**Kick-off: folding camera quadcopter for beginners**

Our customer is a brand that sells low-priced gadgets online to teenagers and first-time pilots. It wants a foldable quadcopter with two cameras and a sensor head on the roof that looks for obstacles. Cost matters a great deal. Plan for 60,000 a year.

What it has to do:

- Film forward, with the view tilting from level to straight down in flight. The second camera looks at the ground and helps to hold position.
- Turn the sensor head 180 degrees each way.
- Hover for 13 minutes on one 3.7 V lithium cell. The pack comes out without tools and charges from a USB lead in the box.
- Lift at least 1.6 times its own weight at full throttle.
- Weigh less than 250 g ready to fly, for EU class C0.
- Measure no more than 350 mm in width over the rotor tips.
- Fold, with blades and battery fitted, into a carton space of 160 x 120 x 105 mm.
- Hold control to 80 m and a live picture to 40 m, indoors or in a dry garden with light wind.

Returns would sink this product. Parcels get dropped, so the packed carton must take a fall of 0.8 m. Beginners hit furniture and land hard, so an arm must take 5 N up or down at its motor. The camera must not touch a flat floor at any tilt. Owners must be able to change a blade at home with one small tool, and to tell which blade goes where.

We are a plastics moulder with a hand-assembly line; motors, servos and electronics come from outside. A large mould may have one side action at most. The line works with screwdrivers and soldering irons, so all wiring must be reached from one side of an open body.

## Design

**What the air asks for**

I start with mass, because everything else follows from it. I budget 165 g. When I add up the pieces as I now have them, I get about 182 g, so I size for that. Hover then takes 0.182 x 9.81 / 4 = 0.45 N from each rotor.

The 350 mm limit on width sets the rotor. I take 124 mm. With the front motors 187 mm apart, the aircraft is 311 mm wide over the tips. The ideal hover power of one such rotor is about 1.75 W. A 90 mm rotor would make a smaller aircraft, but ideal power rises as the diameter falls, to 2.4 W. That would take more than a quarter off the flying time.

A small blade wastes more than half its shaft power, so I count on 3.9 W. At 7,900 rpm that is 4.7 mN m, and a 1503 brushless outrunner is rated at 6. At full throttle, 10,800 rpm, a rotor should give 0.84 N and needs about 8.8 mN m of the 9 peak. That is tight, but it only lasts for moments, and the brief's 1.6 times the weight needs only 1.6 x 4.7 = 7.5. Brushed motors would be cheaper, but their brushes wear, and a worn motor is a return.

Each motor draws 2.1 A in hover. With the electronics the cell gives about 9 A, and 2.0 Ah / 9 A = 13.3 minutes. A 1,500 mAh cell would save some 9 g, but it would stop before 11 minutes. So I take a 2,000 mAh pouch, 32 x 48 x 12 mm and 35 g. At full throttle the motors take 4 x 4.3 = 17.2 A, which the electronics bring to about 18 A, and the cell and its protection are good for 20 A.

**Two storeys of arms**

The arms are 78 mm long in front and 75 mm at the rear, and their hinges lie only 71.5 mm apart along the body. If all four folded at one height, they would have to lie side by side. Each pod is 20 mm wide, so this would add some 40 mm to the folded width and break the carton limit.

I stack them instead. The front beams sit at z 36.5 and fold back 116 degrees. The rear beams sit at z 13 and fold forward 120 degrees, under the shoulders. Folded, with the blades laid back, the aircraft measures about 144 x 108 x 93 mm, including the battery's pull tab and the sensor head. The price is that the rear rotors run 21 mm lower than the front ones. The rear arms must also fold first, so that the front legs can pass.

The stacking settles the landing gear too. The high front arms carry legs with rubber feet, and the tail stands on two pads under the belly.

**A fold that stays open**

Each arm ends in an 11 mm ring on a hollow 6.4 mm post of the lower shell. A boss of the upper shell enters the post, and one screw closes the joint. An acetal shim lies under the ring, and ribs above it leave 0.1 mm of end play.

I don't want a friction hinge, because it loosens with use. A loose leaf of spring steel, 26 x 4.4 x 0.46 mm, drops a vee into notches in the ring's rim. It has 24 N/mm and rests with about 10 N. Between the notches it bends 1.0 mm: 24 N x 24 mm / 4 over a section modulus of 0.155 mm³ gives 930 MPa. Full-hard 301 strip yields near 965, and 0.1 mm more preload would already pass that. So the strip must be ordered in a harder spring temper, which the model doesn't name yet. I estimate that it holds 120 mN m, or 50 without friction, against about 20 from motor, wind and weight. Each notch lies 0.25 mm past its stop, so the leaf presses the arm home.

For the 5 N knock, the weakest place in the arm is the front ring beside its bore. There, 5 x 78 = 390 N mm meets two walls 4.8 mm high, one 2.2 mm thick and the other only 1.4, because a notch cuts into it. That makes 28 MPa. ABS yields near 40.

**Battery, shells and wiring**

The battery could drop in from below, but a large belly hatch would cut the body's only deep section open. It slides in from the tail instead, into a tunnel that is a box section and the aircraft's spine. The tunnel takes the one side action that I may have. Its roof carries the flight board, 33 x 68 mm. A latch in the pack's floor holds it, and a tab pulls it out.

The shells are ABS with walls of mostly 1.1 mm. At 60,000 a year every plastic piece of our own is injection moulded. ABS glues well and takes thread-forming screws. The blades are PA6 for toughness, the shims and pan wheel acetal.

The motor wires run inside the arms, pass over the rings and are soldered into the flight board from above. The plugs face up as well. Two 31 mm antennas, a quarter wave at 2.4 GHz, lie at opposite ends of the body: the video link in the nose, the control link in the tail.

**Camera and sensor head**

The tilt servo lies inside the camera housing with its shaft keyed into a fixed cheek cap, so the housing turns itself and needs no linkage. Even 8 g at the camera's face, 11 mm out, needs only 0.9 mN m of the servo's rated 7. At its lowest, the bezel passes 2.7 mm above the floor. A third pad, 0.8 mm off the floor behind the camera, touches first if the legs give.

The sensor head needs 180 degrees each way, and a cheap servo turns only 90. A 37-tooth wheel on a 17-tooth pinion makes 180 out of 83. The peak torque falls from 15 to 6.9 mN m before losses. The whole turret weighs 12 g; with that mass 5 mm off the axis and the aircraft on its side, it would need 0.6. The pinion's shaft is hollow, and the sensor's lead passes down it.

**Blades**

Each blade swings on a shoulder screw, so it gives way when it hits something. At full speed a 0.6 g blade pulls with about 24 N, which is roughly 3 MPa in the plastic on either side of its hole. One 1.3 mm hex key changes it. A small pip marks the clockwise blades and their two arms.

**Building it**

Arms, camera, turret and pack are built as groups. The video and light boards, camera and nose band are fitted to the lower shell, then the shims, leaves and arms drop in from above. The flight board follows; the motor wires are soldered in and the leads plugged in from above. The upper shell brings the turret with it. The turret's two leads are plugged in before the shell goes down, and six screws from below close the body. Blades and pack come last. For service, the same six screws open the body.

**Check against the brief**

One change named below is not yet in the model: it still has the 2,000 mAh cell.

- Under 250 g: met, at about 182 g by sum. That is 17 g over my own budget. Class C0 also caps speed at 19 m/s and height at 120 m; the flight software must hold both, which is to be tested.
- 350 mm wide over the tips: met, 311 mm.
- Carton space: met, about 144 x 108 x 93 mm in 160 x 120 x 105.
- 13 minutes: not met with charge left to land, because 9 A x 13/60 h takes 1.95 of the 2.0 Ah. Before the moulds are cut, the pack must be redrawn round a longer cell, sized with its own added mass, because the tray has no width or height to spare. The latch rises just behind the cell, so it must move back too, and probably the tail with it. The carton space leaves 16 mm of length for this.
- 1.6 times its weight: 4 x 0.84 / 1.79 = 1.9 by calculation; to be confirmed on a thrust stand.
- Camera tilt of 90 degrees, clear of the floor: met, by 2.7 mm on a flat floor.
- Camera facing the ground: met, in the belly. Its help in holding position is to be tested.
- Sensor head, 180 degrees each way: met. It sees one direction at a time.
- Control and picture range, and flight in light wind: to be tested.
- 5 N at a motor: the ring holds on paper; posts, ribs and screws are to be tested.
- Carton drop: to be tested.
- Pack without tools, blades with one tool and marked: met.
- USB charging: to be tested. The lead in the box holds a charger for one lithium cell, which gives 1 A from a phone adapter and stops at 4.2 V. A full charge takes somewhat more than 2.0 Ah / 1 A = 2 hours. The lead ends in a T plug, which fits the pack's socket. Two equal slots would also take a plug the wrong way round, which could set the cell on fire, so one slot stands and the other lies. The blades of the aircraft's contact block are turned the same way.
- One side action in a large mould, wiring from one side: met.
- Cost: not costed. The 57 screws, plus eight for the blades, are a lot of hand work. Before release, the moulds, bought parts and assembly time must be priced, and the customer asked for a target cost.

Some weak spots remain. The leaf pulls an arm home only from about 7 degrees off; before that the hand must finish the move, so the manual must tell owners to feel for the click. The rear rotors may fly in the front ones' wash. Fast forward flight has to show what thrust that costs; if it is too much, the rear motors must be stronger. The small second lens in the camera's face is a dummy, because the real second camera is in the belly, and the sales text must say so.

design.py (build123d, millimetres) builds the pieces and their assembly, and ends with product, the parts list, where each made piece names the folder of its shop programs. Its other words: bodies: what moves as one, the first standing still; joins: how the copies of a body hold; joints: a tree, each at 0 in the pose drawn; stops: copies that meet at the end of a range; couples: gears, screws, belts and cables; cables: drawn only; order: each copy with the way it comes from, and how far; show: about six seconds of the product at work; bends: pressed aside as the other moves; limbs: a latch, tab or flap that bends as part of its piece; yearly: how many are made in a year; spec: the ratings, loads, sizes and flows of such a product; drives: what moves each axis; tools: tool points with their payload; balances: it walks, flies, swims or balances. Part 1 of 3:

FILE: design.py
"""Folding camera quadcopter with an obstacle turret. The nose points to -y, so its left side is +x."""

import math
from functools import cache
from typing import NamedTuple

from build123d import *


# An outline is a list of corners, (x, y) or (x, y, radius). A symmetric one is given by its half.

# ---- Mouldings and screws ----
WALL = 1.1
BODY_WALLS = 1.1  # the body's sides and roof are so many walls thick
DRAFT, FINE_DRAFT = 1.0, 0.5
GAP = 0.1  # on each side of covers, inserts and pegs
LEAD_IN = 0.3


class Tapping(NamedTuple):
    d: float
    length: float
    head: float
    head_h: float
    pilot: float
    clear: float
    boss: float


BODY_SCREW = Tapping(1.7, 5, 3.2, 1.4, 1.35, 2.0, 3.8)
SMALL_SCREW = Tapping(1.4, 5, 2.7, 1.15, 1.1, 1.7, 3.3)

# ---- Body ----
BELLY_Z, CHIN_Z, SEAM_Z, TAIL_SEAM_Z, SEAT_Z = 8.5, 32, 35.7, 27.5, 50.5
NOSE_Y, BAY_Y, TAIL_Y = -64, -37.5, 68
SPINE_X = 19.6
KNEE, NOSE_CORNER = (18, -62.6), (30.2, -55.2)
NOSE = [(0, NOSE_Y, 150), (*KNEE, 6), (*NOSE_CORNER, 2.5)]
PLAN = [*NOSE, (32.6, -30, 120), (32.2, -6.5, 3), (19.45, 19, 4), (19.45, TAIL_Y, 1.3)]
WING = [*NOSE, (32.7, -28, 5), (17, -9, 2)]  # floor under the front arms
TUB = [(15.8, BAY_Y, 3), (SPINE_X, -14, 30), (SPINE_X, TAIL_Y + 1.2, 2.3)]
SEAM = [(-80, SEAM_Z), (12, SEAM_Z), (21, TAIL_SEAM_Z), (90, TAIL_SEAM_Z)]  # y, z
CHIN = [(17, CHIN_Z), (30, 34.3), (40, 34.5), (40, 51.5)]  # x, z
CHIN_STEP = (16.9, -49.5)  # the folded rear motors pass outside it
CREASE_X, SHOULDER_X = 18, 36
# Roof rows: y, height in the middle, at the crease, at the shoulder's edge
ROOF = [(-66, 45.5, 44.8, 42.1), (-38.5, 47.8, 47.2, 45.0), (-11, 48.8, 48.3, 46.9), (16.5, 48.8, 48.3, 47.1), (44, 48.0, 47.5, 46.4), (71.5, 46.5, 46.0, 44.9)]
SPOILER = [(55.5, 44.5), (58.5, 48.1), (72, 47.2), (72, 41.5), (55.5, 41.5)]  # y, z
EDGE_R = 0.8
HUMP_Z = (45.7, 47.7, 49.6)  # its foot, the top of its steep rim, and its top
HUMP_FOOT = [(0, -54.8, 30), (10.4, -52.6, 3), (16.2, -43.3, 5), (18.4, -16, 40), (17.8, 20, 8), (11, 29, 5)]
HUMP_RIM = [(0, -53.3, 30), (9.5, -51.2, 3), (14.9, -42.4, 5), (17.8, -16, 40), (17.3, 19, 8), (10.5, 26.5, 5)]
HUMP_TOP = [(0, -49, 30), (8.5, -47, 3), (13.6, -41, 5), (17.3, -16, 40), (16.8, 18, 8), (10, 24, 5)]
SEAT = [(0, -48.2, 24), (11.4, -43.2, 1.5), (16.9, -16, 40), (16.3, 16, 6), (9, 22, 6)]
VENTS, VENT_PITCH, VENT_Y, VENT_R = 12, 1.65, (-54.4, -52.2), 26
VENT_END = 1.3  # the grille's ends are cut off at a slant, so the outer slots are shorter
VENT_W = 0.55  # leaves bars that fill
BROW = Plane((0, -63.8, 44.1), x_dir=(1, 0, 0), z_dir=(0, -0.42, 1))
BROW_X = 13
SCOOP = Plane((24.7, -34, 46.8), x_dir=(1, 0, -0.11), z_dir=(0.11, -0.16, 1))
SCOOP_FLOOR = [(-3.0, -17.6), (2.6, -16.4), (4.2, 3), (-4.6, 3)]
CHEVRON = [[(27.6, -38), (26.9, -38), (25.6, -45.2), (22.3, -46.2), (22.3, -47.2), (27, -46.8)], [(22, -49.9), (26.8, -49.4), (26.8, -48.3), (22, -48.8)]]
CHEVRON_BASE = [(21.2, -50.4), (27.3, -49.9), (27.4, -38), (26.4, -38), (25.2, -43.5), (21.2, -45)]
ARM_WINDOW = [(-42, 21.5), (-41.7, 43.9), (-33, 44.1), (-18, 45.7), (20, 45.7), (20.3, 21.5)]  # y, z
EAR = [(15, 20.6), (22, 22), (33.5, 29.5, 5), (33.5, 45, 2), (27.5, 46.5), (21.5, 51), (15, 52)]  # housing of a rear hinge
EAR_TOP_Z, EAR_FLOOR, EAR_LEAN = 30.9, 2.2, 22
NOSE_SCREW, NOSE_POST_Z = (14.5, -42.8), 39.5  # behind the camera's cheeks, where a driver passes
NOSE_RIB_Y, NOSE_RIB_Z = (-59.5, -36), 42.5  # through that screw's boss, and holds the nose down
PAD_AT, PAD_D, PAD_H = (12, 46), 7, 2
NOSE_PAD_AT, NOSE_PAD_LIFT = (0, -30.5), 0.8  # meets the ground before the camera when the legs give or are folded
TAB_Y = (54, 63)  # tabs that locate the upper shell

# ---- Nose band and lights ----
BAND_X, BAND_TOP_Z, BAND_SUNK, TONGUE_X = 28.3, 42.9, 0.5, 14
HATCH_PITCH, HATCH_COLUMNS, HATCH_ROWS, HATCH_DASH = 1.65, 20, 4, (1.3, 0.5, 0.2)
NOSE_ANGLE = math.degrees(math.atan2(NOSE_CORNER[1] - KNEE[1], NOSE_CORNER[0] - KNEE[0]))
STAR_X, STAR_Z = 23.7, 39.3
STAR = [(0.8, 0), (1.95, 2.6), (1.15, 3.0), (-0.5, 0.75), (-3.6, 0.45), (-3.6, -0.45), (-0.5, -0.75), (1.15, -3.0), (1.95, -2.6)]
LIGHT_BOARD, LIGHT_BOARD_BACK = (11, 6.4, 1.0), 5.4

# ---- Hinges ----
POST_D, POST_BORE, RING_D, RING_PLAY = 6.4, 3.8, 11, 0.2
SHIM_D, SHIM_T, END_PLAY, SPIGOT_H = 9.6, 0.8, 0.1, 1.2
STEP_X, STEP_R = 6.3, 0.8  # the beam rises from the ring here
ROOT_X, WIRE_SLOT_W = 8.3, 3.2  # the root is solid so far, and the wires cross it in a slot
RIB_T = 1.3
FOLD_STOP_X = 40  # where a folded front beam meets the body
PILLAR = [(5.7, 0.5), (6.8, 0), (10, 0)]  # the face that stops an open front arm: along the arm, and off its side
PILLAR_Y, PILLAR_TAB = -47.5, (28.7, 30.8, -46.8, -43.6)
PILLAR_TIE = [(27.8, -45), (29.1, -45), (29.1, -36.6), (27.3, -34.6), (26.4, -36.2), (27.8, -37.4)]  # from the stop to the hinge's boss
RING_WEB = [(1.4, 5.25), (5.6, 4.2)]
THROAT = [(0, 2.3), (10.5, 2.3), (18, 5), (18, 9), (0, 9)]  # doubles a beam's wall where the open stop bears
# The detent: a leaf of 24 N/mm, which the ring keeps bent by LEAF_PRELOAD, less half the ring's play: 10 N. It lies loose on two ledges, so its
# ends are free to turn, and it bears 930 MPa between the notches. It holds 120 mN m (50 without friction); motor, wind and weight give 20.
LEAF_L, LEAF_SPAN, LEAF_H, LEAF_T, LEAF_PRELOAD = 26, 24, 4.4, 0.46, 0.5
LEAF_VEE, LEAF_FLANK, LEAF_BEND_R = 2.2, 40, 4 * LEAF_T  # the vee's half width and the angle of its sides
NOTCH_DEPTH, NOTCH_FLANK, NOTCH_R = 0.6, 33, 2  # how far the vee drops in; the notch's sides and floor
NOTCH_LEAD = 0.25  # a notch lies so far past its stop, so that the vee bears on one side and presses the arm home
LEAF_NOSE_R = LEAF_BEND_R + LEAF_T
LEAF_CREST = LEAF_VEE * math.tan(math.radians(LEAF_FLANK)) + LEAF_NOSE_R - LEAF_BEND_R / math.cos(math.radians(LEAF_FLANK))
LEAF_SEAT, LEAF_BACK = RING_D / 2 - NOTCH_DEPTH + LEAF_CREST, 7.3  # its ledges and the wall behind it, from the hinge's axis


# ---- Arms: x runs from the hinge to the motor, z from the beam's underside ----
class Arm(NamedTuple):
    pivot: tuple
    z: float
    sweep: float
    fold: float
    length: float
    ring_h: float
    pod_z: tuple
    plan: tuple
    section: tuple
    underside: tuple
    screws: tuple
    ribs: tuple  # direction and reach of the ribs that hold the ring down; the wires pass outside the short one


FRONT = Arm(pivot=(26, -35), z=36.5, sweep=-30, fold=116, length=78, ring_h=4.8, pod_z=(-3, 6.4),
            plan=((3.7, 4.5), (9, 4.5, 6), (15, 6, 12), (68.5, 6, 4), (73, 8.2)),
            section=((-10, 3.3), (-5.3, 7.05), (5, 8.8), (10, 4.8)),
            underside=((-25, 0), (62, 0, 10), (70, -3, 10), (110, -3)), screws=(22, 56), ribs=((-105, 5.2), (105, 4.2)))
REAR = Arm(pivot=(26.7, 36.5), z=13, sweep=30, fold=-120, length=75, ring_h=7, pod_z=(0, 8.9),
           plan=((3.7, 4.3), (64.8, 4.3, 4), (68.5, 7)),
           section=((-9, 5.2), (-2.7, 11.5), (2.7, 11.5), (9, 5.2)),
           underside=((-25, 0), (110, 0)), screws=(23, 39, 55), ribs=((65, 5.2), (-100, 4.2)))
ROOT_RAMP = [(0, 5.9), (22, 9.4), (22, 15), (0, 15)]  # x, z: the front beam dips under the shoulder
ROOT_SCOOP = [(2, -9), (17, -9), (17, -1.2, 1), (2, -1.2)]  # in the top of the rear beam
ROOT_SCOOP_Z = 9.6
POD_D, LEAD_HOLE = 19.9, (-8.4, -5.6, 1.7)
WELL_DEPTH, WELL_FLOOR, WELL_HOLE_D = 2.1, 1.6, 4.8  # the bell runs 0.6 above the pod's rim
NIB = [(6, 4.2), (13.8, 2.6, 0.6)]  # from the motor's axis
NIB_SIDE = [(5, -4), (15, -4), (15, -0.8), (8.6, 6.6), (5, 6.6)]
NIB_SLOT = [(9.8, 1.6), (12.7, 1.5)]
LEG_SCREW, POD_SCREWS, LEG_CAP = (11.25, 0), [(2.9, 5), (2.9, -5)], 5.6  # three screws stand round the top of a leg
LEG_TOP, LEG_END = [(5.8, 3.7, 0.6), (13.4, 2.6, 0.6)], [(7.4, 3.0, 0.6), (12.1, 2.4, 0.6)]
GUSSET, GUSSET_Y = [(2.4, 0), (7, 0), (7, -4.8), (6.3, -4.8)], (2.2, 3.3)  # x, z from the leg's top; one on each side
FOOT_H, FOOT_STEM = 3, 3
MARK_D, MARK_H, MARK_BACK = 2, 0.3, 16  # a pip marks the clockwise blades and their arms, this far from the motor
PHASE_D, SLEEVE_X, SLEEVE_Z, SLEEVE_WALL = 0.8, (27, 35), 4.4, 0.25  # the motor wires and the sleeve that fixes them
CUP_D, CUP_H = 5.2, 2.3  # sunk seats of the cover screws

BELL_D, BELL_Z, BELL_TOP_T = 18.6, (2.7, 9.7), 1.1
BASE_D, BASE_H, MOUNT_R, MOUNT_D, MOUNT_L = 16, 2.4, 5, 1.6, 4
MOUNT_WASHER = (4.5, 0.4)  # of the screw's head: 7 MPa on the ABS at 0.03 N m
STATOR_D, STATOR_Z, SLOTS, POLES = 15, (3.9, 6.9), 9, 12
SHAFT_D, BEARING_D, BEARING_W, BEARING_Z = 2, 5, 1.5, (1.2, 5.9)
BEARING_PRESS = 0.005
CLIP_D, CLIP_T, CLIP_GROOVE = 3, 0.3, 1.2  # DIN 6799; it bears on the inner ring alone

# ---- Blades ----
ROTOR_D, PIVOT_R, PIVOT_BOSS_H = 124, 5.6, 0.9
ROOT_D, ROOT_T = 6.2, 2.3
SHOULDER_D, SHOULDER_L, BLADE_THREAD, BLADE_THREAD_L = 2.4, 2.55, 1.6, 2.0
BLADE_HEAD_D, BLADE_HEAD_H, BLADE_KEY, BLADE_KEY_DEPTH = 4.2, 1.0, 1.3, 1.0
# Rows: distance from the pivot, chord, pitch angle, thickness, height of the chord's middle
BLADE = [(1.8, 4.6, 0, 1.7, 1.15), (7, 7.6, 13, 1.3, 1.3), (14, 12.4, 18, 1.1, 1.2), (22, 14.4, 16, 1.0, 1.1), (33, 13.2, 13, 0.9, 1.3),
         (44, 10.6, 11, 0.85, 1.6), (52, 7.8, 9, 0.8, 1.8), (ROTOR_D / 2 - PIVOT_R, 4, 9, 0.75, 1.9)]
BLADE_EDGE, CAMBER = 0.5, 0.03

# ---- Camera: from the tilt axis; outlines are x, z ----
TILT_Y, TILT_Z, TILT_RANGE = -53, 17.8, 90  # the bezel sweeps 2.7 above the ground
CAMERA_FACE, CAMERA_BACK = 11, 11.8
CAMERA = [(-12.7, 10.1, 2), (-12.7, -5.7, 1.6), (-7.4, -10.6, 1.6), (12.7, -10.6, 3), (12.7, 10.1, 2)]
CAMERA_TAIL = [(-12.3, 4.6, 2), (-12.3, -3, 1.6), (-7.4, -5.4, 1.6), (12.3, -5.4, 3), (12.3, 4.6, 2)]
CAMERA_WAIST = 5
WINDOW = [(-5.0, 2.6, 0.6), (-8.2, -5.2, 1), (-6.0, -8.2, 0.8), (10.1, -8.2, 1), (10.1, 2.6, 1.2)]
WINDOW_DISH, WINDOW_RIM = [(1.9, 1.6), (1.5, -2.8), (2.2, -3.7), (7, -3.7), (7, 1.6)], (0.8, 0.5)  # facets fall to the lens; the rim's width and height
SMALL_PANEL = [(-4.9, 8.9, 0.8), (-6.1, 5.7, 0.8), (-5.2, 4.4, 0.5), (11.2, 4.4, 0.8), (11.2, 8.9, 1.2)]
LENS_AT, LENS_D, SMALL_LENS_AT, SMALL_LENS_D = (4.3, -1.0), 4.8, (3.2, 6.7), 3.6
CAMERA_SCREWS = [(-9.8, 7.3), (9.8, -7.7)]
MODULE_W, MODULE_H, BARREL_D, BARREL_H, LENS_H = 8, 3.2, 6, 2.6, 2  # M6 x 0.35 lens
RIBBON_SLOT = (-4.5, 6.6, -7.6, -4.5)
CHEEK_D, CHEEK_X, TRUNNION_D, TRUNNION_X = 14, (13.2, 15.9, 18.4), 5, 10
FORK_X, FORK_Y = 17.2, (0.5, 6.5)
BRACKET_SCREW, BRACKET_T, BRACKET_BOSS_H = (11, 3.2), 1.2, 4.4  # screwed from inside the chin
DIMPLE_ANGLE, DIMPLE_D, PIP_ANGLE, PIP_D, CAP_PEG, PEG_D = 118, 3, -108, 2.6, (0, 4.4), 1.2

# ---- Micro servo, from the top of its case on the output's axis ----
SERVO_W, SERVO_X, SERVO_H, SERVO_BOSS = 6.2, (-3.1, 10.4), 12, (5, 1)
SPLINE_D, SPLINE_FLAT, SPLINE_H = 2.8, 1.15, 2.6
SERVO_TAB_Z, SERVO_TAB_X = (-2.8, -2), (-4.7, 12)
TILT_SERVO_X = 8.7

# ---- Turret: from its axis on the seat ----
TURRET_Y, PAN_RANGE = -11, 180
# Base rows: height, y of the front, front corner, half width, rear corner, y of the back
TURRET = [(0, -23.2, (13.8, -15.2), 16.4, (15.6, 25), 30.4), (3.7, -22.8, (13.6, -15), 16.3, (15.5, 24.7), 30),
          (11.4, -13.6, (9.9, -9), 11.9, (11.7, 20), 23.5)]
COLLAR_D, COLLAR_Z = (21, 17.8), 15.5
LOUVRES = [(12.9, 8.6), (14.1, 6.6), (15.3, 4.6)]  # x, z of each floor
LOUVRE_Y = [(-1, -7.5, 1.1), (2, 8.5, -0.1)]  # from, to, and how far it draws in
JOURNAL_D, JOURNAL_PLAY, JOURNAL_DRAFT, SHAFT_BORE = 6, 0.2, 0.7, 2.5
STUB_D, STUB_FLAT, STUB_H, STUB_END = 5, 2.1, 6.6, 1.4  # in the head's hub, and beyond the clip
HUB_RIB_D, HUB_RIB_ANGLE, HUB_CRUSH = 0.8, 130, 0.04  # two crush ribs press the stub onto the hub's flat, so the head has no backlash
HEAD_CLIP_D, HEAD_CLIP_T, HEAD_GROOVE, HEAD_GROOVE_W = 9, 0.7, 4, 0.8  # DIN 6799
MODULE, PINION_TEETH, WHEEL_TEETH, GEAR_Z, BACKLASH = 0.4, 17, 37, (1.8, 4.3), 0.06
WHEEL_ANGLE = -111
PAN_STOP, STOP_ANGLE, STOP_R, STOP_D = 86, 110, 5.7, 1.8  # the servo needs 83 degrees each way and has 90; a post stops the wheel between
PAN_SERVO_Z, BRACKET_Z = 0, -2.8
HUB_TOP = PAN_SERVO_Z + SERVO_BOSS[1] + SPLINE_H + WALL - GEAR_Z[0]  # above the wheel's underside
SEAT_HOLE = [(12.4, -14.8, 2), (12.4, 4.4, 2)]
TURRET_SCREWS, PAN_BRACKET_SCREW = [(6, -17.2), (-7, 24)], (9.3, 1)
# The head, from the underside of its neck
NECK_Z, NECK_D, NECK_H = COLLAR_Z + 0.15, 16.4, 5.1
HEAD_Y = (-14, 16.5)
CRADLE_X, CRADLE_TOP, CRADLE_R = 13.2, 16.2, 5.5
HOOD_X, HOOD_Z, HOOD_R = 10.7, (8, 22.5), 3
APERTURE_Z, APERTURE_D, APERTURE_RING = 14.7, 3.2, 5.5
NUB_D, NUB_H, NUB_Y = 4.6, 3.6, 0.5
PLATE_X, PLATE_Y, PLATE_Z, PLATE_CAP, PLATE_PEG, PLATE_PEG_D = 14.1, 7.5, (11.7, 19.8), (4.2, 2.6, 0.8), (4, 16), 2
SENSOR_SCREW, SENSOR_Z = (6.4, 8.2), 11.2
HOOD_SCREWS, HOOD_SCREW_Z, HOOD_SEAT_X = {1: -11.2, -1: 13.7}, 13.5, 10.85  # y of the screw through each rail of the cradle
HOOD_PILOT_X = HOOD_SEAT_X + WALL - SMALL_SCREW.length - 0.5

# ---- Battery and tunnel ----
# Rows: y, half width at the floor and at the roof, floor, roof
TUNNEL = [(-4, 17.5, 17.75, 10.25, 25.75), (TAIL_Y + 2, 18.15, 18.4, 9.6, 26.4)]
PACK_PLAY, LID_T, LID_Z = 0.25, 1.0, 24.6
RAIL_X, RAIL_Y, RAIL_PLAY = (14.4, 15.6), 20, 0.15  # two rails on the lid rise with the tunnel's roof and hold the barb down
PACK_Y = (TUNNEL[0][0] + PACK_PLAY, TAIL_Y + 0.6)
PULL_TAB, TAB_T, TAB_RIDGE = (8, 9), 1.4, 0.9  # half width and reach
CELL, CELL_Y, CELL_Z = (32, 48, 12), 4.8, 11.6  # it may swell 1 mm before it meets the lid
LATCH_X, LATCH_Y, BARB_Y, BARB_H, LATCH_TURN, LATCH_LIFT = 8, (49.5, 65), (58, 64), 1.25, 5.5, 1.5
FINGER_WINDOW = 12
CONTACT_X, CONTACT_Z, CONTACT_PITCH, CONTACT_BLADE, CONTACT_FLANGE = 6, (14.5, 22.5), 5, (0.6, 4.5, 4), (7.5, 2.6)
CONTACT_FUNNEL, CONTACT_LEG_D, CONTACT_HOLE_D = 0.6, 1.5, 1.7
ROOF_HOLES, ROOF_HOLE_D = [(x, y) for x in (-9.5, 0, 9.5) for y in (7, 16, 25, 34, 49) if (x, y) != (0, 49)] + [(0, 54)], 7
BELLY_SLOTS, BELLY_SLOT = (9, 4, 3), (12, 1.8)  # count, pitch and y of the first; half length and width

# ---- Boards and what goes with them ----
FLIGHT_BOARD, FLIGHT_AT = (33, 68, 1.0), (0, 25, 32)
FLIGHT_HOLES = [(s * 13.3, y) for s in (1, -1) for y in (-27.3, 30.5)]
SWITCH_AT, SWITCH = (0, 17), (6, 4.3)
BAROMETER_AT = (6.4, -0.2)
BATTERY_PAD_Y = -31.8
PHASE_X, PHASE_PITCH, PHASE_Y = 14.8, 2.2, {"front": -18, "rear": 9}
PLUGS = {"left light": (7.5, -30.3), "right light": (-7.5, -30.3), "tilt servo": (12.8, -7.6), "pan servo": (12.8, -0.4), "video": (-12.8, -7.8),
         "infrared": (-12.8, -0.1)}
PLUG_H = 2.9
RADIO_SOCKET = (6.5, 30)
BUTTON_D, BUTTON_H, BUTTON_LEAF, BUTTON_Z, BUTTON_TURN = 7, 2.9, 16, 45.1, 1.3
VIDEO_BOARD, VIDEO_AT = (29, 25, 1.0), (0, -21.5, 18)
VIDEO_HOLES, VIDEO_REST_X = [(12, 10), (-12, 10)], 13
VIDEO_PLUG, VIDEO_MODULE, RIBBON_SOCKETS = (-11.3, 1.5), (0, 3.9), [(4.8, -7.6), (-7.4, -7.6)]
LIGHT_PADS = [(-3, 1.1), (-3, -1.1)]
BOARD_HOLE_D = 2.0
HATCH = [(10.5, -35, 2), (10.5, -7.2, 2)]
HATCH_SCREWS, BELLY_LENS_AT = [(-6.6, -31.1), (6.6, -11.1)], (0, -21)
CABLE_SLOT = (-7, 7, -41.5, -38.3)
ANTENNA_D, ANTENNA_L = 1.4, 31  # a quarter of the wave at 2.4 GHz
ANTENNA_AT = [((0, -54.6, CHIN_Z + 8), CHIN_Z + WALL), ((-1.5, 64, TAIL_SEAM_Z + 6), TAIL_SEAM_Z)]  # its middle, and the floor of its cradles

SUB, CLIP = Mode.SUBTRACT, Mode.INTERSECT
FORWARD = Plane.XZ  # x, z; its normal points to the nose
SIDEWAYS = Plane.YZ  # y, z
FORK_FACE = Plane(Location((CHEEK_X[0] + 0.1, 0, 0), (0, 90 - DRAFT, 0)))  # the drafted inside of the left fork


# ======== Sketches and features ========
def slope(angle):
    return math.tan(math.radians(angle))


def polar(r, angle):
    return r * math.cos(math.radians(angle)), r * math.sin(math.radians(angle))


def rect(x0, x1, y0, y1, r=0):
    return [(x0, y0, r), (x1, y0, r), (x1, y1, r), (x0, y1, r)]


def about_y(half):
    return [*half, *((-x, *rest) for x, *rest in reversed(half) if x)]


def about_x(half):
    return [*half, *((x, -y, *rest) for x, y, *rest in reversed(half) if y)]


def closed(line, level):
    """An open line, closed down or up to a level."""
    return [*line, (line[-1][0], level), (line[0][0], level)]


def pair(at):
    return [at, (-at[0], *at[1:])]


def sketch(corners, z=0, inset=0, plane=Plane.XY):
    """The face of an outline at height z, with its sides moved in by inset."""
    points = [Vector(*c[:2]) for c in corners]
    sense = math.copysign(1, sum(a.cross(b).Z for a, b in zip(points, points[1:] + points[:1])))
    bends = []
    for k, (point, corner) in enumerate(zip(points, corners)):
        come, go = (point - points[k - 1]).normalized(), (points[(k + 1) % len(points)] - point).normalized()
        turn = math.atan2(come.cross(go).Z, come.dot(go))
        inward = Vector(0, 0, sense).cross(come + go).normalized()
        point += inward * (inset / math.cos(turn / 2))
        convex = math.copysign(1, turn * sense)
        r = max(corner[2] - convex * inset, 0.15) if corner[2:] and corner[2] else 0
        reach, rise = r * math.tan(abs(turn) / 2), r / math.cos(turn / 2) - r
        bends.append((point - come * reach, point + inward * convex * rise, point + go * reach))
    edges = []
    for (start, middle, end), following in zip(bends, bends[1:] + bends[:1]):
        if start != end:
            edges.append(Edge.make_three_point_arc(start, middle, end))
        edges.append(Edge.make_line(end, following[0]))
    return Face(Wire(edges)).moved(plane.offset(z).location)


def pad(corners, z0, z1, draft=0, inset=0, at=None, plane=Plane.XY, mode=Mode.ADD, both=False):
    """Extrudes an outline from z0 to z1, narrowing that way by the draft. It is true to size at z0, or at `at`; both adds its mirror image."""
    way = math.copysign(slope(draft), draft * (z1 - z0))
    start, end = (sketch(corners, z, inset + (z - (z0 if at is None else at)) * way, plane) for z in (z0, z1))
    solid = loft([start, end], ruled=True, mode=Mode.PRIVATE) if draft else extrude(start, z1 - z0, dir=plane.z_dir, mode=Mode.PRIVATE)
    add([solid, solid.mirror(Plane.YZ)] if both else solid, mode=mode)


def turned(profile, places=((0, 0),), plane=Plane.XY, mode=Mode.ADD):
    """Revolves a profile of (radius, z) about the plane's normal, at each of the places."""
    solid = revolve(sketch(profile, plane=Plane.XZ), Axis.Z, mode=Mode.PRIVATE)
    add([solid.moved(plane.location * Location(place)) for place in places], mode=mode)


def post(places, d, z0, z1, draft=FINE_DRAFT, lead=0, plane=Plane.XY, mode=Mode.ADD):
    """Round bosses, d across at z0 and narrowing toward z1, with a chamfer at the tip."""
    r = d / 2 - abs(z1 - z0) * slope(draft)
    tip = [(r, z1 - math.copysign(lead, z1 - z0)), (r - lead, z1)] if lead else [(r, z1)]
    turned([(0, z0), (d / 2, z0), *tip, (0, z1)], places, plane, mode)


def bore(places, d, z0, z1, draft=FINE_DRAFT, lead=0, plane=Plane.XY):
    """Round holes, d across at their mouth z0, with a chamfer there."""
    mouth = [(d / 2 + lead, z0), (d / 2, z0 + math.copysign(lead, z1 - z0))] if lead else [(d / 2, z0)]
    turned([(0, z0), *mouth, (d / 2 - abs(z1 - z0) * slope(draft), z1), (0, z1)], places, plane, SUB)


def screw_boss(places, screw, face, root, grip=WALL, plane=Plane.XY):
    """Bosses from root to face, cored for a screw that has first passed through grip."""
    way = math.copysign(1, root - face)
    post(places, screw.boss + 2 * abs(root - face) * slope(DRAFT), root, face, DRAFT, plane=plane)
    bore(places, screw.pilot, face, face + way * (screw.length - grip + 0.5), 0, 0.15, plane)


def keyed(d, flat, z0, z1, plane=Plane.XY, mode=Mode.ADD):
    """A round with one flat, on its +x side."""
    half = math.sqrt(d * d / 4 - flat * flat)
    face = Face(Wire([Edge.make_three_point_arc((flat, half), (-d / 2, 0), (flat, -half)), Edge.make_line((flat, -half), (flat, half))]))
    extrude(face.moved(plane.offset(z0).location), z1 - z0, dir=plane.z_dir, mode=mode)


def spline_socket(z0, z1, plane=Plane.XY):
    """Takes a servo's shaft. A crush rib presses it against the flat, so it has no backlash."""
    keyed(SPLINE_D + GAP, SPLINE_FLAT, z0, z1, plane, SUB)
    post([(-SPLINE_D / 2 - 0.36, 0)], 0.8, z1, z0, 0, LEAD_IN, plane)


def frame(at, angle=0):
    return Plane(Location(at, (0, 0, angle)))


# ======== Body ========
def roof_section(y, middle, crease, edge, inset):
    point = lambda x, z: Vector(x, y, z - inset)
    crown = (crease + edge) / 2 + 0.2
    shoulders = [Edge.make_three_point_arc(point(s * CREASE_X, crease), point(s * (CREASE_X + SHOULDER_X) / 2, crown),
                                           point(s * SHOULDER_X, edge)) for s in (1, -1)]
    deck = Edge.make_three_point_arc(point(-CREASE_X, crease), point(0, middle), point(CREASE_X, crease))
    sides = Wire.make_polygon([point(SHOULDER_X, edge), point(SHOULDER_X, 15), point(-SHOULDER_X, 15), point(-SHOULDER_X, edge)], close=False)
    return Face(Wire([deck, *shoulders, *sides.edges()]))


@cache
def upper_skin(inset=0):
    """The upper body as one solid, with every face moved in by inset."""
    with BuildPart() as spoiler:
        pad(SPOILER, -SPINE_X, SPINE_X, inset=inset, plane=SIDEWAYS)
        pad(about_y(PLAN), SEAM_Z, SEAT_Z, DRAFT, BODY_WALLS * inset + 0.25, mode=CLIP)
    with BuildPart() as skin:
        loft([roof_section(*row, BODY_WALLS * inset) for row in ROOF])
        pad(about_y(PLAN), TAIL_SEAM_Z - 2, SEAT_Z, DRAFT, BODY_WALLS * inset, at=SEAM_Z, mode=CLIP)
        if not inset:
            walls = [f for f in skin.faces() if f.bounding_box().size.Z > 10]
            fillet([e for f in walls for e in f.edges() if e.bounding_box().min.Z > SEAM_Z], EDGE_R)
        add(spoiler.part)
        loft([sketch(about_y(HUMP_FOOT), HUMP_Z[0] - BODY_WALLS * inset, 0.8 * inset),
              sketch(about_y(HUMP_RIM), HUMP_Z[1] - 0.9 * inset, 0.9 * inset),
              sketch(about_y(HUMP_TOP), HUMP_Z[2] - BODY_WALLS * inset, inset)], ruled=True)
        pad(about_y(SEAT), HUMP_Z[2] - 0.5 - inset, SEAT_Z - inset, 12, 1.2 * inset, at=HUMP_Z[2] - inset)
        pad(rect(-BROW_X, BROW_X, -3, 9), -inset, 2, -60, -0.3 * inset, plane=BROW, mode=SUB)
        pad(SCOOP_FLOOR, -inset, 2.5, -45, -1.2 * inset, plane=SCOOP, mode=SUB, both=True)
        pad(EAR, TAIL_SEAM_Z - 1, EAR_TOP_Z - inset, EAR_LEAN, BODY_WALLS * inset, at=TAIL_SEAM_Z, both=True)
    return skin.part


@cache
def under_seam():
    with BuildPart() as region:
        pad(closed(SEAM, -30), -70, 70, plane=SIDEWAYS)
    return region.part


def band_outline(low):
    return about_y([(BAND_X + (BAND_TOP_Z - low) * slope(DRAFT), low), (BAND_X, BAND_TOP_Z, 1.2)])


@cache
def upper_openings():
    """The notch for the nose band and the windows of the front arms."""
    with BuildPart() as openings:
        pad(band_outline(SEAM_Z - 2), -NOSE_CORNER[1] - 0.6, -NOSE_Y + 2, plane=FORWARD)
        pad(ARM_WINDOW, SPINE_X, SHOULDER_X + 2, plane=SIDEWAYS, both=True)
        pad([beside(FRONT, 0, s, y) for s, y, _ in rect(3, 13, -root_side(FRONT), 0)], ARM_WINDOW[0][1], ARM_WINDOW[1][1], DRAFT, at=FRONT.z, both=True)
    return openings.part


def beside(arm, turn, s, y):
    """The point of the body at s, y of a left arm that is folded by turn."""
    return tuple(Vector(arm.pivot) + Vector(s, y).rotate(Axis.Z, arm.sweep + turn))[:2]


def root_side(arm):
    return arm.plan[0][1] + 0.02


def ring_top(arm):
    return arm.z + arm.ring_h + END_PLAY


def make_upper_shell():
    button = (FLIGHT_AT[0] + SWITCH_AT[0], FLIGHT_AT[1] + SWITCH_AT[1])
    with BuildPart() as inside:
        pad(rect(SPINE_X - 1.6, SPINE_X - 0.05, -20.1, 20), SEAT_Z - 2, TAIL_SEAM_Z, FINE_DRAFT, both=True)  # wall behind the folded arm
        pad(rect(SPINE_X - 1.6, SPINE_X - 0.05, -44, -19.8), SEAT_Z - 2, ring_top(FRONT) + 2, FINE_DRAFT, both=True)  # the motor wires pass under this
        face = [beside(FRONT, 0, s, -root_side(FRONT) - off) for s, off in PILLAR]
        pad(closed(face, PILLAR_Y), SEAM_Z - 1, SEAT_Z - 2, -DRAFT, at=FRONT.z, both=True)  # open stop
        add(under_seam(), mode=SUB)
        pad(rect(*PILLAR_TAB), SEAM_Z + 0.5, SEAM_Z - WALL, both=True)  # keys the stop into the lower shell
        pad(PILLAR_TIE, ring_top(FRONT), SEAT_Z - 2, -FINE_DRAFT, both=True)
        folded, beam = frame((*FRONT.pivot, FRONT.z), FRONT.sweep + FRONT.fold), FRONT.plan[2][1] + 0.02
        pad(rect(FOLD_STOP_X, FOLD_STOP_X + 1.4, beam, beam + 4), SEAT_Z - 2 - FRONT.z, -0.4, FINE_DRAFT, at=0, plane=folded, both=True)  # folded stop
        for arm, top in ((FRONT, SEAT_Z - 2), (REAR, EAR_TOP_Z)):
            for angle, reach in (*arm.ribs, (180, LEAF_BACK - 0.4)):  # the last also holds the leaf down
                pad(rect(0, reach, -RIB_T / 2, RIB_T / 2), ring_top(arm), top, -FINE_DRAFT, plane=frame((*arm.pivot, 0), angle), both=True)
            screw_boss(pair(arm.pivot), BODY_SCREW, ring_top(arm) - SPIGOT_H, top)
        pad(rect(NOSE_SCREW[0] - RIB_T / 2, NOSE_SCREW[0] + RIB_T / 2, *NOSE_RIB_Y), NOSE_RIB_Z, SEAT_Z - 2, -FINE_DRAFT, both=True)
        screw_boss(pair(NOSE_SCREW), BODY_SCREW, NOSE_POST_Z - SPIGOT_H, SEAT_Z - 2)
        post([(button[0], button[1] - BUTTON_LEAF)], 4, SEAT_Z - 2, BUTTON_Z + WALL)
        post([(button[0], button[1] - BUTTON_LEAF)], 2, BUTTON_Z + WALL, BUTTON_Z - 1.4, 0, LEAD_IN)
    with BuildPart() as bounds:
        add(upper_skin(WALL / 2))
        pad(rect(SPINE_X, SHOULDER_X, EAR[0][1], EAR[-1][1]), REAR.z, TAIL_SEAM_Z + 1, both=True)
    with BuildPart() as shell:
        add(upper_skin())
        add([upper_skin(WALL), under_seam(), upper_openings()], mode=SUB)
        add(inside.part & bounds.part)
        with Locations((0, VENT_Y[0] + VENT_R)):
            for k in range(VENTS):
                x = (k - (VENTS - 1) / 2) * VENT_PITCH
                y, length = -math.sqrt(VENT_R**2 - x**2), VENT_Y[1] - VENT_Y[0] if 0 < k < VENTS - 1 else VENT_END
                pad(rect(x - VENT_W / 2, x + VENT_W / 2, y, y + length), HUMP_Z[0] - 1.5, SEAT_Z, mode=SUB)
        for stroke in CHEVRON:
            pad(stroke, BAND_TOP_Z - 0.4, SEAT_Z, inset=-GAP, mode=SUB, both=True)
        seat = frame((0, TURRET_Y, SEAT_Z))
        pad(about_y(SEAT_HOLE), -1.5, 1, plane=seat, mode=SUB)
        bore(TURRET_SCREWS, BODY_SCREW.clear, 1, -1.5, 0, plane=seat)
        bore([button], BUTTON_D + 0.5, SEAT_Z, BUTTON_Z, 0)
    return shell.part


@cache
def lower_skin(inset=0):
    """The tub and the chin as one solid, with every face moved in by inset."""
    with BuildPart() as chin:
        pad(about_y(WING), SEAM_Z + 1, CHIN_Z - 1, 6, inset, at=SEAM_Z)
        pad(about_y(CHIN), 0, -NOSE_Y + 2, inset=inset, plane=FORWARD, mode=CLIP)
        pad(rect(CHIN_STEP[0], SHOULDER_X + 4, CHIN_STEP[1], 0, 2), CHIN_Z - 1, SEAM_Z - WALL + 1.5 * inset, 2, -inset, mode=SUB, both=True)
    with BuildPart() as skin:
        pad(about_y(TUB), SEAM_Z + 1, BELLY_Z + inset, DRAFT, BODY_WALLS * inset, at=TAIL_SEAM_Z)
        fillet(skin.edges().group_by(Axis.Z)[0], 2 - inset)
        pad(rect(-SHOULDER_X, SHOULDER_X, TAIL_Y, TAIL_Y + 5), SEAM_Z + 2, 0, -DRAFT, -inset, at=TAIL_SEAM_Z, mode=SUB)  # the tunnel's mouth
        add(chin.part)
    return skin.part


@cache
def tunnel(inset=0, open_top=0):
    """The room of the battery. It widens toward the tail, where its core is drawn."""
    with BuildPart() as room:
        loft([sketch(about_y([(low, floor, 1.5), (high, top + open_top, 0.5)]), -y, inset, FORWARD) for y, low, high, floor, top in TUNNEL], ruled=True)
    return room.part


def tunnel_at(y, column):
    front, tail = TUNNEL
    return front[column] + (tail[column] - front[column]) * (y - front[0]) / (tail[0] - front[0])


def tunnel_floor(y):
    return tunnel_at(y, 3)


def tunnel_roof(y):
    return tunnel_at(y, 4)


def pad_posts(places, root, end):
    """Hollow posts under the belly, which a rubber pad closes."""
    post(places, PAD_D + 0.4, root + 0.2, end, DRAFT)
    bore(places, PAD_D - 2.4, end, root, DRAFT)


def hollow_post(places, under, top):
    """A post that takes a boss of the upper shell in its top, and the screw from below."""
    post(places, POST_D, under + WALL / 2, top, lead=LEAD_IN)
    bore(places, BODY_SCREW.boss + 2 * GAP, top, top - SPIGOT_H, 0, 0.2)
    bore(places, POST_BORE, under - 1, top - SPIGOT_H - WALL)
    bore(places, BODY_SCREW.clear, top, under, 0)


def nose_frame(back):
    """The plane behind the left light, square to the nose's slanted face."""
    y = KNEE[1] + (STAR_X - KNEE[0]) * slope(NOSE_ANGLE)
    return Location((STAR_X, y, 0), (0, 0, NOSE_ANGLE)) * Location((0, back, 0))


def rear_swing():
    """The sector that a rear arm sweeps. Its sides are the arm's two stops."""
    w, reach = root_side(REAR), 16
    return [beside(REAR, 0, 0, w), beside(REAR, 0, reach, w), beside(REAR, REAR.fold / 2, 1.5 * reach, 0), beside(REAR, REAR.fold, reach, -w),
            beside(REAR, REAR.fold, 0, -w)]


@cache
def rear_hinge_room():
    """The room of a rear arm's ring and leaf, and the sector that the arm sweeps."""
    (x, y), floor = REAR.pivot, REAR.z - SHIM_T
    back, lip, reach = x - LEAF_BACK, x - LEAF_SEAT + 0.25 + LEAF_T, LEAF_L / 2 + GAP
    with BuildPart() as room:
        pad([(back, y - reach), (x, y - reach), beside(REAR, 0, STEP_X, root_side(REAR) - 0.3), (x, y + 8), (lip, y + reach), (back, y + reach)],
            floor, TAIL_SEAM_Z + 1, -FINE_DRAFT, at=REAR.z + REAR.ring_h - LEAF_H, both=True)
        pad(rear_swing(), floor, TAIL_SEAM_Z + 1, -FINE_DRAFT, at=REAR.z, both=True)
    return room.part


BRACKET_CUPS, BRACKET_SEAT_Z = pair((BRACKET_SCREW[0], TILT_Y + BRACKET_SCREW[1])), CHIN_Z + BRACKET_BOSS_H + WALL


def make_lower_shell():
    bulkhead, floor = TUNNEL[0][0], BELLY_Z + WALL
    sponson = REAR.z - SHIM_T
    with BuildPart() as room:
        add(lower_skin(WALL))
        pad(rect(-SHOULDER_X, SHOULDER_X, bulkhead - WALL, TAIL_Y + 9), TAIL_SEAM_Z, 0, -FINE_DRAFT, mode=SUB)
    with BuildPart() as shell:
        add(lower_skin())
        add(under_seam(), mode=CLIP)
        pad(EAR, TAIL_SEAM_Z, sponson - EAR_FLOOR, FINE_DRAFT, both=True)
        add([room.part, tunnel(), rear_hinge_room()], mode=SUB)

        # Hinges
        for arm, thick in ((FRONT, WALL), (REAR, EAR_FLOOR)):
            (x, y), base, top = arm.pivot, arm.z - SHIM_T, ring_top(arm) - END_PLAY
            hollow_post(pair(arm.pivot), base - thick, ring_top(arm))
            back = x - LEAF_BACK
            if arm is FRONT:
                pad(rect(back - 1.3, back, y - LEAF_L / 2 - 1.2, y + LEAF_L / 2 + 1.2), base - 0.5, top, FINE_DRAFT, at=base, both=True)
            for s in (1, -1):
                end = y + s * (LEAF_L / 2 + GAP)
                if arm is FRONT:
                    pad(rect(back - 0.5, back + 1.7, end, end + s * 1.4), base - 0.5, top - 0.1, FINE_DRAFT, at=base, both=True)
                ledge = rect(back - 0.4, x - LEAF_SEAT, end + s * 0.6, y + s * LEAF_SPAN / 2)
                pad(ledge, base - 0.4, top - 0.2, FINE_DRAFT, at=top - LEAF_H, both=True)
                pad(rect(back - 0.3, back + 1.6, end + s * 0.5, end - s * 1.5), base - 0.3, top - LEAF_H, FINE_DRAFT, both=True)  # under the leaf
        pad(rect(PILLAR_TAB[0], SHOULDER_X, *PILLAR_TAB[2:]), CHIN_Z, SEAM_Z + 1, inset=-GAP, mode=SUB, both=True)

        # Nose
        post(pair(NOSE_SCREW), POST_D + 0.4, SEAM_Z - WALL / 2, CHIN_Z)
        hollow_post(pair(NOSE_SCREW), CHIN_Z, NOSE_POST_Z)
        post(BRACKET_CUPS, POST_D, CHIN_Z + WALL / 2, BRACKET_SEAT_Z)
        bore(BRACKET_CUPS, BODY_SCREW.boss + 2 * GAP, CHIN_Z, BRACKET_SEAT_Z - WALL, lead=LEAD_IN)
        bore(BRACKET_CUPS, BODY_SCREW.clear, BRACKET_SEAT_Z, CHIN_Z, 0)
        pad(rect(*CABLE_SLOT, 1), CHIN_Z - 0.5, CHIN_Z + 2, mode=SUB)
        pad(rect(3.1, 4.5, NOSE_Y + 2.95, NOSE_Y + 5.5), CHIN_Z + 0.5, STAR_Z, FINE_DRAFT, both=True)  # ribs behind the band
        length, _, thick = LIGHT_BOARD
        lamp = Plane(nose_frame(LIGHT_BOARD_BACK))
        for s in (1, -1):
            pad(rect(s * (length / 2 - 0.8), s * (length / 2 + 1.3), -1.3, thick + 1.3), CHIN_Z + 1.45 + 0.7 * s, SEAM_Z + 2.8, FINE_DRAFT,
                plane=lamp, both=True)
        pad(rect(-length / 2, length / 2, 0, thick), SEAM_Z, SEAM_Z + 4, inset=-GAP, plane=lamp, mode=SUB, both=True)
        for (_, y, z), foot in ANTENNA_AT:
            pad(rect(5, 6.4, y - 2, y + 2), foot - 0.4, z, FINE_DRAFT, both=True)
            post([(y, z)], ANTENNA_D + 2 * GAP, -ANTENNA_L / 2, ANTENNA_L / 2, 0, plane=SIDEWAYS, mode=SUB)

        # Belly bay
        side, behind = CONTACT_FLANGE[0] + GAP, bulkhead - CONTACT_FLANGE[1] - GAP
        pad([(side, bulkhead - WALL / 2), (side + 1.4, bulkhead - WALL / 2), (side + 1.4, behind - 1.4), (side - 2.6, behind - 1.4), (side - 2.6, behind),
             (side, behind)], floor - 0.2, CONTACT_Z[1], FINE_DRAFT, at=CONTACT_Z[0], both=True)  # grooves for the contact block
        screw_boss([(VIDEO_AT[0] + x, VIDEO_AT[1] + y) for x, y in VIDEO_HOLES], BODY_SCREW, VIDEO_AT[2], floor - 0.2)
        post(pair((VIDEO_REST_X, VIDEO_AT[1] + RIBBON_SOCKETS[0][1])), 2.2, floor - 0.2, VIDEO_AT[2], DRAFT)  # carry the board under its ribbon sockets
        pad(about_y(HATCH), floor - 0.3, BELLY_Z + CUP_H, inset=-WALL)
        pad(about_y(HATCH), BELLY_Z - 1, floor, mode=SUB)
        pad(about_y(HATCH), BELLY_Z, floor + 2, inset=WALL, mode=SUB)
        for x, y in HATCH_SCREWS:
            pad(rect(x, math.copysign(HATCH[0][0] + 0.8, x), y - 0.6, y + 0.6), BELLY_Z + CUP_H, BELLY_Z + CUP_H + 4, FINE_DRAFT)
        post(HATCH_SCREWS, SMALL_SCREW.boss + 0.2, BELLY_Z + CUP_H, BELLY_Z + CUP_H + 5.4)
        bore(HATCH_SCREWS, SMALL_SCREW.pilot, BELLY_Z + CUP_H, BELLY_Z + CUP_H + 4.4, 0, 0.15)

        # Tunnel
        posts = [(FLIGHT_AT[0] + x, FLIGHT_AT[1] + y) for x, y in FLIGHT_HOLES]
        screw_boss(posts, BODY_SCREW, FLIGHT_AT[2], TAIL_SEAM_Z - 0.2)
        post([(FLIGHT_AT[0] + SWITCH_AT[0], FLIGHT_AT[1] + SWITCH_AT[1])], 2.2, TAIL_SEAM_Z - 0.2, FLIGHT_AT[2], DRAFT)  # carries the board under the switch
        bore(ROOF_HOLES, ROOF_HOLE_D, TAIL_SEAM_Z, TUNNEL[0][4] - 1, 0)
        pad(rect(-CONTACT_X, CONTACT_X, bulkhead - 2, bulkhead + 6), CONTACT_Z[0], TAIL_SEAM_Z + 1, -FINE_DRAFT, -GAP, mode=SUB)
        pad(rect(-LATCH_X - 0.5, LATCH_X + 0.5, BARB_Y[1] + 0.2 - FINGER_WINDOW, BARB_Y[1] + 0.2), BELLY_Z - 1, floor + 1.5, mode=SUB)
        count, pitch, first = BELLY_SLOTS
        with Locations(*[(0, first + k * pitch) for k in range(count)]):
            pad(rect(1.2, BELLY_SLOT[0], -BELLY_SLOT[1] / 2, BELLY_SLOT[1] / 2), BELLY_Z - 1, floor + 1, mode=SUB, both=True)
        for y in TAB_Y:
            pad(rect(SPINE_X - 2.75, SPINE_X - 1.35, y - 2, y + 2), TAIL_SEAM_Z - 0.2, TAIL_SEAM_Z + 2.5, both=True)
        pad_posts(pair(PAD_AT), BELLY_Z, PAD_H)
    return shell.part


def screw_cups(places, z=0):
    """Sunk seats for small screws, on a cover whose outside is at z."""
    post(places, CUP_D, z + WALL / 2, z + CUP_H, DRAFT)
    bore(places, SMALL_SCREW.head + 0.3, z - 1, z + CUP_H - WALL, 0)
    bore(places, SMALL_SCREW.clear, z, z + CUP_H + 1, 0)


def make_belly_cover():
    x, y = BELLY_LENS_AT
    with BuildPart() as cover:
        pad(about_y(HATCH), 0, WALL, inset=GAP)
        screw_cups(HATCH_SCREWS)
        socket = rect(x - MODULE_W / 2, x + MODULE_W / 2, y - MODULE_W / 2, y + MODULE_W / 2)
        pad(socket, WALL / 2, WALL + BARREL_H + 2, DRAFT, -WALL - 2 * GAP)
        pad(socket, WALL + BARREL_H, 8, inset=-GAP, mode=SUB)
        pad(socket, WALL, 8, inset=0.3, mode=SUB)
        bore([(x, y)], LENS_D, 0, WALL, 0, 0.3)
        for s, end, first in ((1, HATCH[0][1] + 2.4, 3), (-1, HATCH[1][1] - 2.4, 0)):
            with Locations(*[(s * (2.4 * k - 2), end + s * 2.2) for k in range(first, 5)]):
                pad(rect(-0.6, 0.6, -2.2, 2.2), -1, 2, mode=SUB)
        pad_posts([NOSE_PAD_AT], 0, PAD_H + NOSE_PAD_LIFT - BELLY_Z)
        pad(rect(6.8, 8, y - 5, y + 5), -1, 2, mode=SUB, both=True)
    return cover.part


def make_nose_band():
    length, width, depth = HATCH_DASH
    with BuildPart() as hatch:
        for i in range(HATCH_COLUMNS):
            for j in range(HATCH_ROWS):
                at = Location(((i - (HATCH_COLUMNS - 1) / 2) * HATCH_PITCH, STAR_Z + (j - (HATCH_ROWS - 1) / 2) * HATCH_PITCH), 45 if (i + j) % 2 else -45)
                pad(rect(-length / 2, length / 2, -width / 2, width / 2), -KNEE[1] - 2, -NOSE_Y, plane=Plane(FORWARD.location * at))
        pad(about_y(PLAN), 0, SEAT_Z, inset=BAND_SUNK + depth, mode=SUB)
    with BuildPart() as tongue:
        pad(about_y(PLAN), SEAM_Z - 1.6, SEAM_Z + 1.2, inset=WALL + 0.3)
        pad(about_y(PLAN), 0, SEAT_Z, inset=2 * WALL + 0.3, mode=SUB)
        pad(rect(-TONGUE_X, TONGUE_X, NOSE_Y, KNEE[1] + 5), 0, SEAT_Z, mode=CLIP)
    with BuildPart() as band:
        pad(about_y(PLAN), SEAM_Z, SEAT_Z, inset=BAND_SUNK)
        pad(about_y(PLAN), 0, SEAT_Z, inset=BAND_SUNK + WALL + 0.2, mode=SUB)
        pad(band_outline(SEAM_Z - 2), -NOSE_CORNER[1] - 4, -NOSE_Y + 2, inset=GAP, plane=FORWARD, mode=CLIP)
        add(tongue.part)
        add(hatch.part, mode=SUB)
        pad([(STAR_X + x, STAR_Z + z) for x, z in STAR], -NOSE_CORNER[1] - 4, -NOSE_Y, inset=-GAP, plane=FORWARD, mode=SUB, both=True)
    return band.part


def guide_plane(offset):
    """A plane along the band's slanted back, in the light guide's own frame."""
    return Plane(Location((0, 0, 0), (0, NOSE_ANGLE, 0))).offset(offset)


def make_light_guide():
    with BuildPart() as flange:
        pad(rect(-4.2, 2.4, -3.3, 3.3, 0.8), -6, 6)
        split(bisect_by=guide_plane(0), keep=Keep.BOTTOM)
        split(bisect_by=guide_plane(-WALL - 0.1))
    with BuildPart() as guide:
        pad(STAR, -6, 6)
        split(bisect_by=guide_plane(WALL + 0.3), keep=Keep.BOTTOM)
        split(bisect_by=guide_plane(-WALL / 2))
        add(flange.part)
    return guide.part


def make_chevron_left():
    with BuildPart() as strokes:
        for stroke in CHEVRON:
            pad(stroke, SEAM_Z, SEAT_Z)
        split(bisect_by=SCOOP.offset(0.4), keep=Keep.BOTTOM)
        split(bisect_by=SCOOP.offset(-1.5 * WALL))
    with BuildPart() as chevron:
        pad(CHEVRON_BASE, SEAM_Z, SEAT_Z, inset=-0.2)
        split(bisect_by=SCOOP.offset(-WALL), keep=Keep.BOTTOM)
        split(bisect_by=SCOOP.offset(-2 * WALL - 0.1))
        add(strokes.part)
    return chevron.part


def make_chevron_right():
    with BuildPart() as chevron:
        add(make_chevron_left().mirror(Plane.YZ))
    return chevron.part

def make_power_button():
    """Its stem rests on the switch. The leaf takes up the shells' scatter with 0.3 N, and the switch needs 2.6. The cap lies flush."""
    stem = FLIGHT_AT[2] + FLIGHT_BOARD[2] + SWITCH[1] - BUTTON_Z
    with BuildPart() as button:
        pad(rect(-1.8, 1.8, -BUTTON_LEAF, 0), 0, WALL)
        post([(0, -BUTTON_LEAF)], 4.4, WALL, -1.2, 0)
        bore([(0, -BUTTON_LEAF)], 2 + 2 * GAP, WALL, -1.2, 0, 0.2)
        post([(0, 0)], BUTTON_D, 0, BUTTON_H, DRAFT, 0.5)
        bore([(0, 0)], BUTTON_D - 2.2, 0, BUTTON_H - WALL, DRAFT)
        post([(0, 0)], 2.4, BUTTON_H - 0.8, stem)
    return button.part


# ======== Arms ========
@cache
def arm_skin(arm, inset=0):
    """The beam and the pod as one solid. With an inset it is the room inside, open below."""
    low, top = arm.pod_z
    motor, under = [(arm.length, 0)], low - 1 - inset
    with BuildPart() as skin:
        pad(about_x(arm.plan), under, 13, DRAFT, inset, at=0)
        pad(closed(arm.section, -9), 0, arm.length, inset=inset, plane=SIDEWAYS, mode=CLIP)
        if arm is FRONT:
            pad(ROOT_RAMP, -12, 12, inset=-inset, plane=FORWARD, mode=SUB)
        else:
            pad(ROOT_SCOOP, ROOT_SCOOP_Z - inset, 13, -25, -0.7 * inset, mode=SUB)
        ceiling = top - (WELL_DEPTH + WELL_FLOOR if inset else 0)
        r = POD_D / 2 - 0.3 + inset
        bell_room = [(0, ceiling), (r - 0.1, ceiling), (r, top - 0.5 * inset + 0.1), (r + 6, top + 5 - 0.5 * inset), (0, top + 5)]
        turned(bell_room, motor, mode=SUB)
        post(motor, POD_D - 2.2 * inset + 2 * (low - under) * slope(DRAFT), under, ceiling, DRAFT)
    return skin.part


@cache
def under_arm(arm, inset=0):
    with BuildPart() as region:
        pad(closed(arm.underside, -45), -40, 40, inset=-inset, plane=FORWARD)
    return region.part


def throat(play=0):
    for s in (1, -1):
        pad([(x, s * y) for x, y in THROAT], -5, 14, -DRAFT, -play, at=0, mode=SUB)


@cache
def arm_channel(arm):
    """The room inside. It ends at the solid root, where it opens into the wires' slot."""
    with BuildPart() as channel:
        add(arm_skin(arm, WALL))
        pad(rect(0, ROOT_X, -9, 9), 14, -5, DRAFT, at=arm.ring_h, mode=SUB)
        throat()
    return channel.part


def detent_notch(arm, turn, lead):
    """The vee in the ring's rim that faces the leaf when the arm is folded by turn."""
    flank, wide = math.radians(NOTCH_FLANK), 3
    apex = RING_D / 2 - NOTCH_DEPTH + LEAF_NOSE_R - (LEAF_NOSE_R + abs(lead) * math.sin(flank)) / math.cos(flank)
    mouth = apex + wide * math.tan(flank)
    pad([(apex, lead, NOTCH_R), (mouth, lead - wide), (mouth, lead + wide)], 0, arm.ring_h, -FINE_DRAFT, at=arm.ring_h - LEAF_H,
        plane=frame((0, 0, 0), 180 - arm.sweep - turn), mode=SUB)


@cache
def arm_body(arm):
    low, top = arm.pod_z
    pod, floor = frame((arm.length, 0, 0)), top - WELL_DEPTH
    with BuildPart() as nib:
        pad(about_x(NIB), low, top, DRAFT, plane=pod)
        pad([(arm.length + x, z) for x, z in NIB_SIDE], -9, 9, plane=FORWARD, mode=CLIP)
    with BuildPart() as bosses:
        screw_boss([(x, 0) for x in arm.screws], SMALL_SCREW, CUP_H, 13)
        add(arm_skin(arm, WALL / 2), mode=CLIP)
    with BuildPart() as body:
        add(arm_skin(arm))
        add(under_arm(arm), mode=SUB)
        if arm is FRONT:
            add(nib.part)
            pad(about_x(NIB_SLOT), low + WALL, top, -FINE_DRAFT, plane=pod, mode=SUB)
            bore([LEG_SCREW], SMALL_SCREW.clear, low, low + WALL, 0, plane=pod)
        step = [(-9, arm.ring_h), (STEP_X, arm.ring_h, STEP_R), (STEP_X + (14 - arm.ring_h) * slope(DRAFT), 14), (-9, 14)]
        pad(step, -9, 9, plane=FORWARD, mode=SUB)
        pad(rect(0, ROOT_X + 1, -WIRE_SLOT_W / 2, WIRE_SLOT_W / 2, STEP_R), arm.ring_h, 14, -DRAFT, mode=SUB)
        post([(0, 0)], RING_D, 0, arm.ring_h)
        pad(about_x(RING_WEB), 0, arm.ring_h, FINE_DRAFT)
        add(arm_channel(arm), mode=SUB)
        add(bosses.part)
        bore([(0, 0)], POST_D + RING_PLAY, 0, arm.ring_h, lead=LEAD_IN)
        lead = math.copysign(NOTCH_LEAD, arm.fold)
        detent_notch(arm, 0, lead)
        detent_notch(arm, arm.fold, -lead)

        # Motor seat
        post([(0, 0)], BASE_D + 1.4, floor, top + 1, -DRAFT, plane=pod, mode=SUB)
        bore([polar(MOUNT_R, a) for a in (0, 120, 240)], MOUNT_D + 0.3, floor, floor - WELL_FLOOR, 0, plane=pod)
        bore([(0, 0)], WELL_HOLE_D, floor, floor - WELL_FLOOR, 0, plane=pod)
        pad(rect(*LEAD_HOLE[:2], -LEAD_HOLE[2], LEAD_HOLE[2], 0.6), floor - WELL_FLOOR, floor, plane=pod, mode=SUB)
        if arm is FRONT:
            post(POD_SCREWS, SMALL_SCREW.boss + 0.2, floor - WALL / 2, low + CUP_H, DRAFT, plane=pod)
            bore(POD_SCREWS, SMALL_SCREW.pilot, low + CUP_H, floor, 0, 0.15, pod)
    return body.part


def hand_mark(x, z):
    post([(x, 0)], MARK_D + 0.3, z - 0.4, z + MARK_H, 12)


def make_front_arm_left():
    with BuildPart() as arm:
        add(arm_body(FRONT))
        hand_mark(FRONT.length - MARK_BACK, (FRONT.section[1][1] + FRONT.section[2][1]) / 2)
    return arm.part


def make_front_arm_right():
    with BuildPart() as arm:
        add(arm_body(FRONT).mirror(Plane.XZ))
    return arm.part


def make_rear_arm_left():
    with BuildPart() as arm:
        add(arm_body(REAR))
    return arm.part


def make_rear_arm_right():
    with BuildPart() as arm:
        add(arm_body(REAR).mirror(Plane.XZ))
        hand_mark(REAR.length - MARK_BACK, REAR.section[1][1])
    return arm.part


def cover_plate(arm):
    """The plate that closes an arm from below, with its screw seats and the motor's cooling slots."""
    add(arm_skin(arm, WALL + GAP))
    add(under_arm(arm, WALL), mode=CLIP)
    add(under_arm(arm), mode=SUB)
    pad(rect(0, ROOT_X + GAP, -9, 9), -1, 2, mode=SUB)
    throat(GAP)
    screw_cups([(x, 0) for x in arm.screws])
    with Locations((arm.length - 3.6, 0, arm.pod_z[0])), GridLocations(2.6, 1, 3, 1):
        pad(rect(-0.6, 0.6, -4, 4), -1, 2, mode=SUB)


def pod_screws():
    return [(FRONT.length + x, y) for x, y in POD_SCREWS]


@cache
def leg_pockets():
    """The screw's pilot in the top of a leg, and the pocket beside it."""
    top, pod = FRONT.pod_z[0], frame((FRONT.length, 0, 0))
    with BuildPart() as pockets:
        pad(rect(LEG_TOP[0][0] + 1.4, LEG_SCREW[0] - 1.8, -2, 2, 0.5), top + 2 * WALL, top - LEG_CAP + 1.2, DRAFT, at=top, plane=pod)
        post([LEG_SCREW], SMALL_SCREW.pilot, top + WALL, top - SMALL_SCREW.length + WALL - 0.5, 0, plane=pod)
    return pockets.part


def make_leg_cover():
    top, end, pod = FRONT.pod_z[0], FOOT_H - FRONT.z, frame((FRONT.length, 0, 0))
    with BuildPart() as gussets:
        for s in (1, -1):
            pad(rect(0, LEG_SCREW[0], s * GUSSET_Y[0], s * GUSSET_Y[1]), top, top + GUSSET[-1][1], FINE_DRAFT, plane=pod)
        pad([(FRONT.length + x, top + z) for x, z in GUSSET], -9, 9, plane=FORWARD, mode=CLIP)
    with BuildPart() as cover:
        cover_plate(FRONT)
        loft([sketch(about_x(LEG_TOP), top, plane=pod), sketch(about_x(LEG_END), end, plane=pod)], ruled=True)
        add(gussets.part)
        screw_cups(pod_screws(), top)
        add(leg_pockets(), mode=SUB)
        pad(about_x(LEG_END), end, top - LEG_CAP, FINE_DRAFT, WALL - GAP, plane=pod, mode=SUB)
    return cover.part


def make_rear_cover():
    with BuildPart() as cover:
        cover_plate(REAR)
    return cover.part


def make_foot():
    with BuildPart() as foot:
        pad(about_x(LEG_END), FOOT_H, 0, DRAFT, 0.1)
        fillet(foot.edges().group_by(Axis.Z)[0], 0.4)
        pad(about_x(LEG_END), FOOT_H, FOOT_H + FOOT_STEM, inset=WALL)
    return foot.part


def wire_y(arm):
    """The motor wires run one above the other along the beam's rear wall."""
    return max(y for _, y, *_ in arm.plan[:-1]) - WALL - SLEEVE_Z * slope(DRAFT) - SLEEVE_WALL - PHASE_D / 2 - 0.05
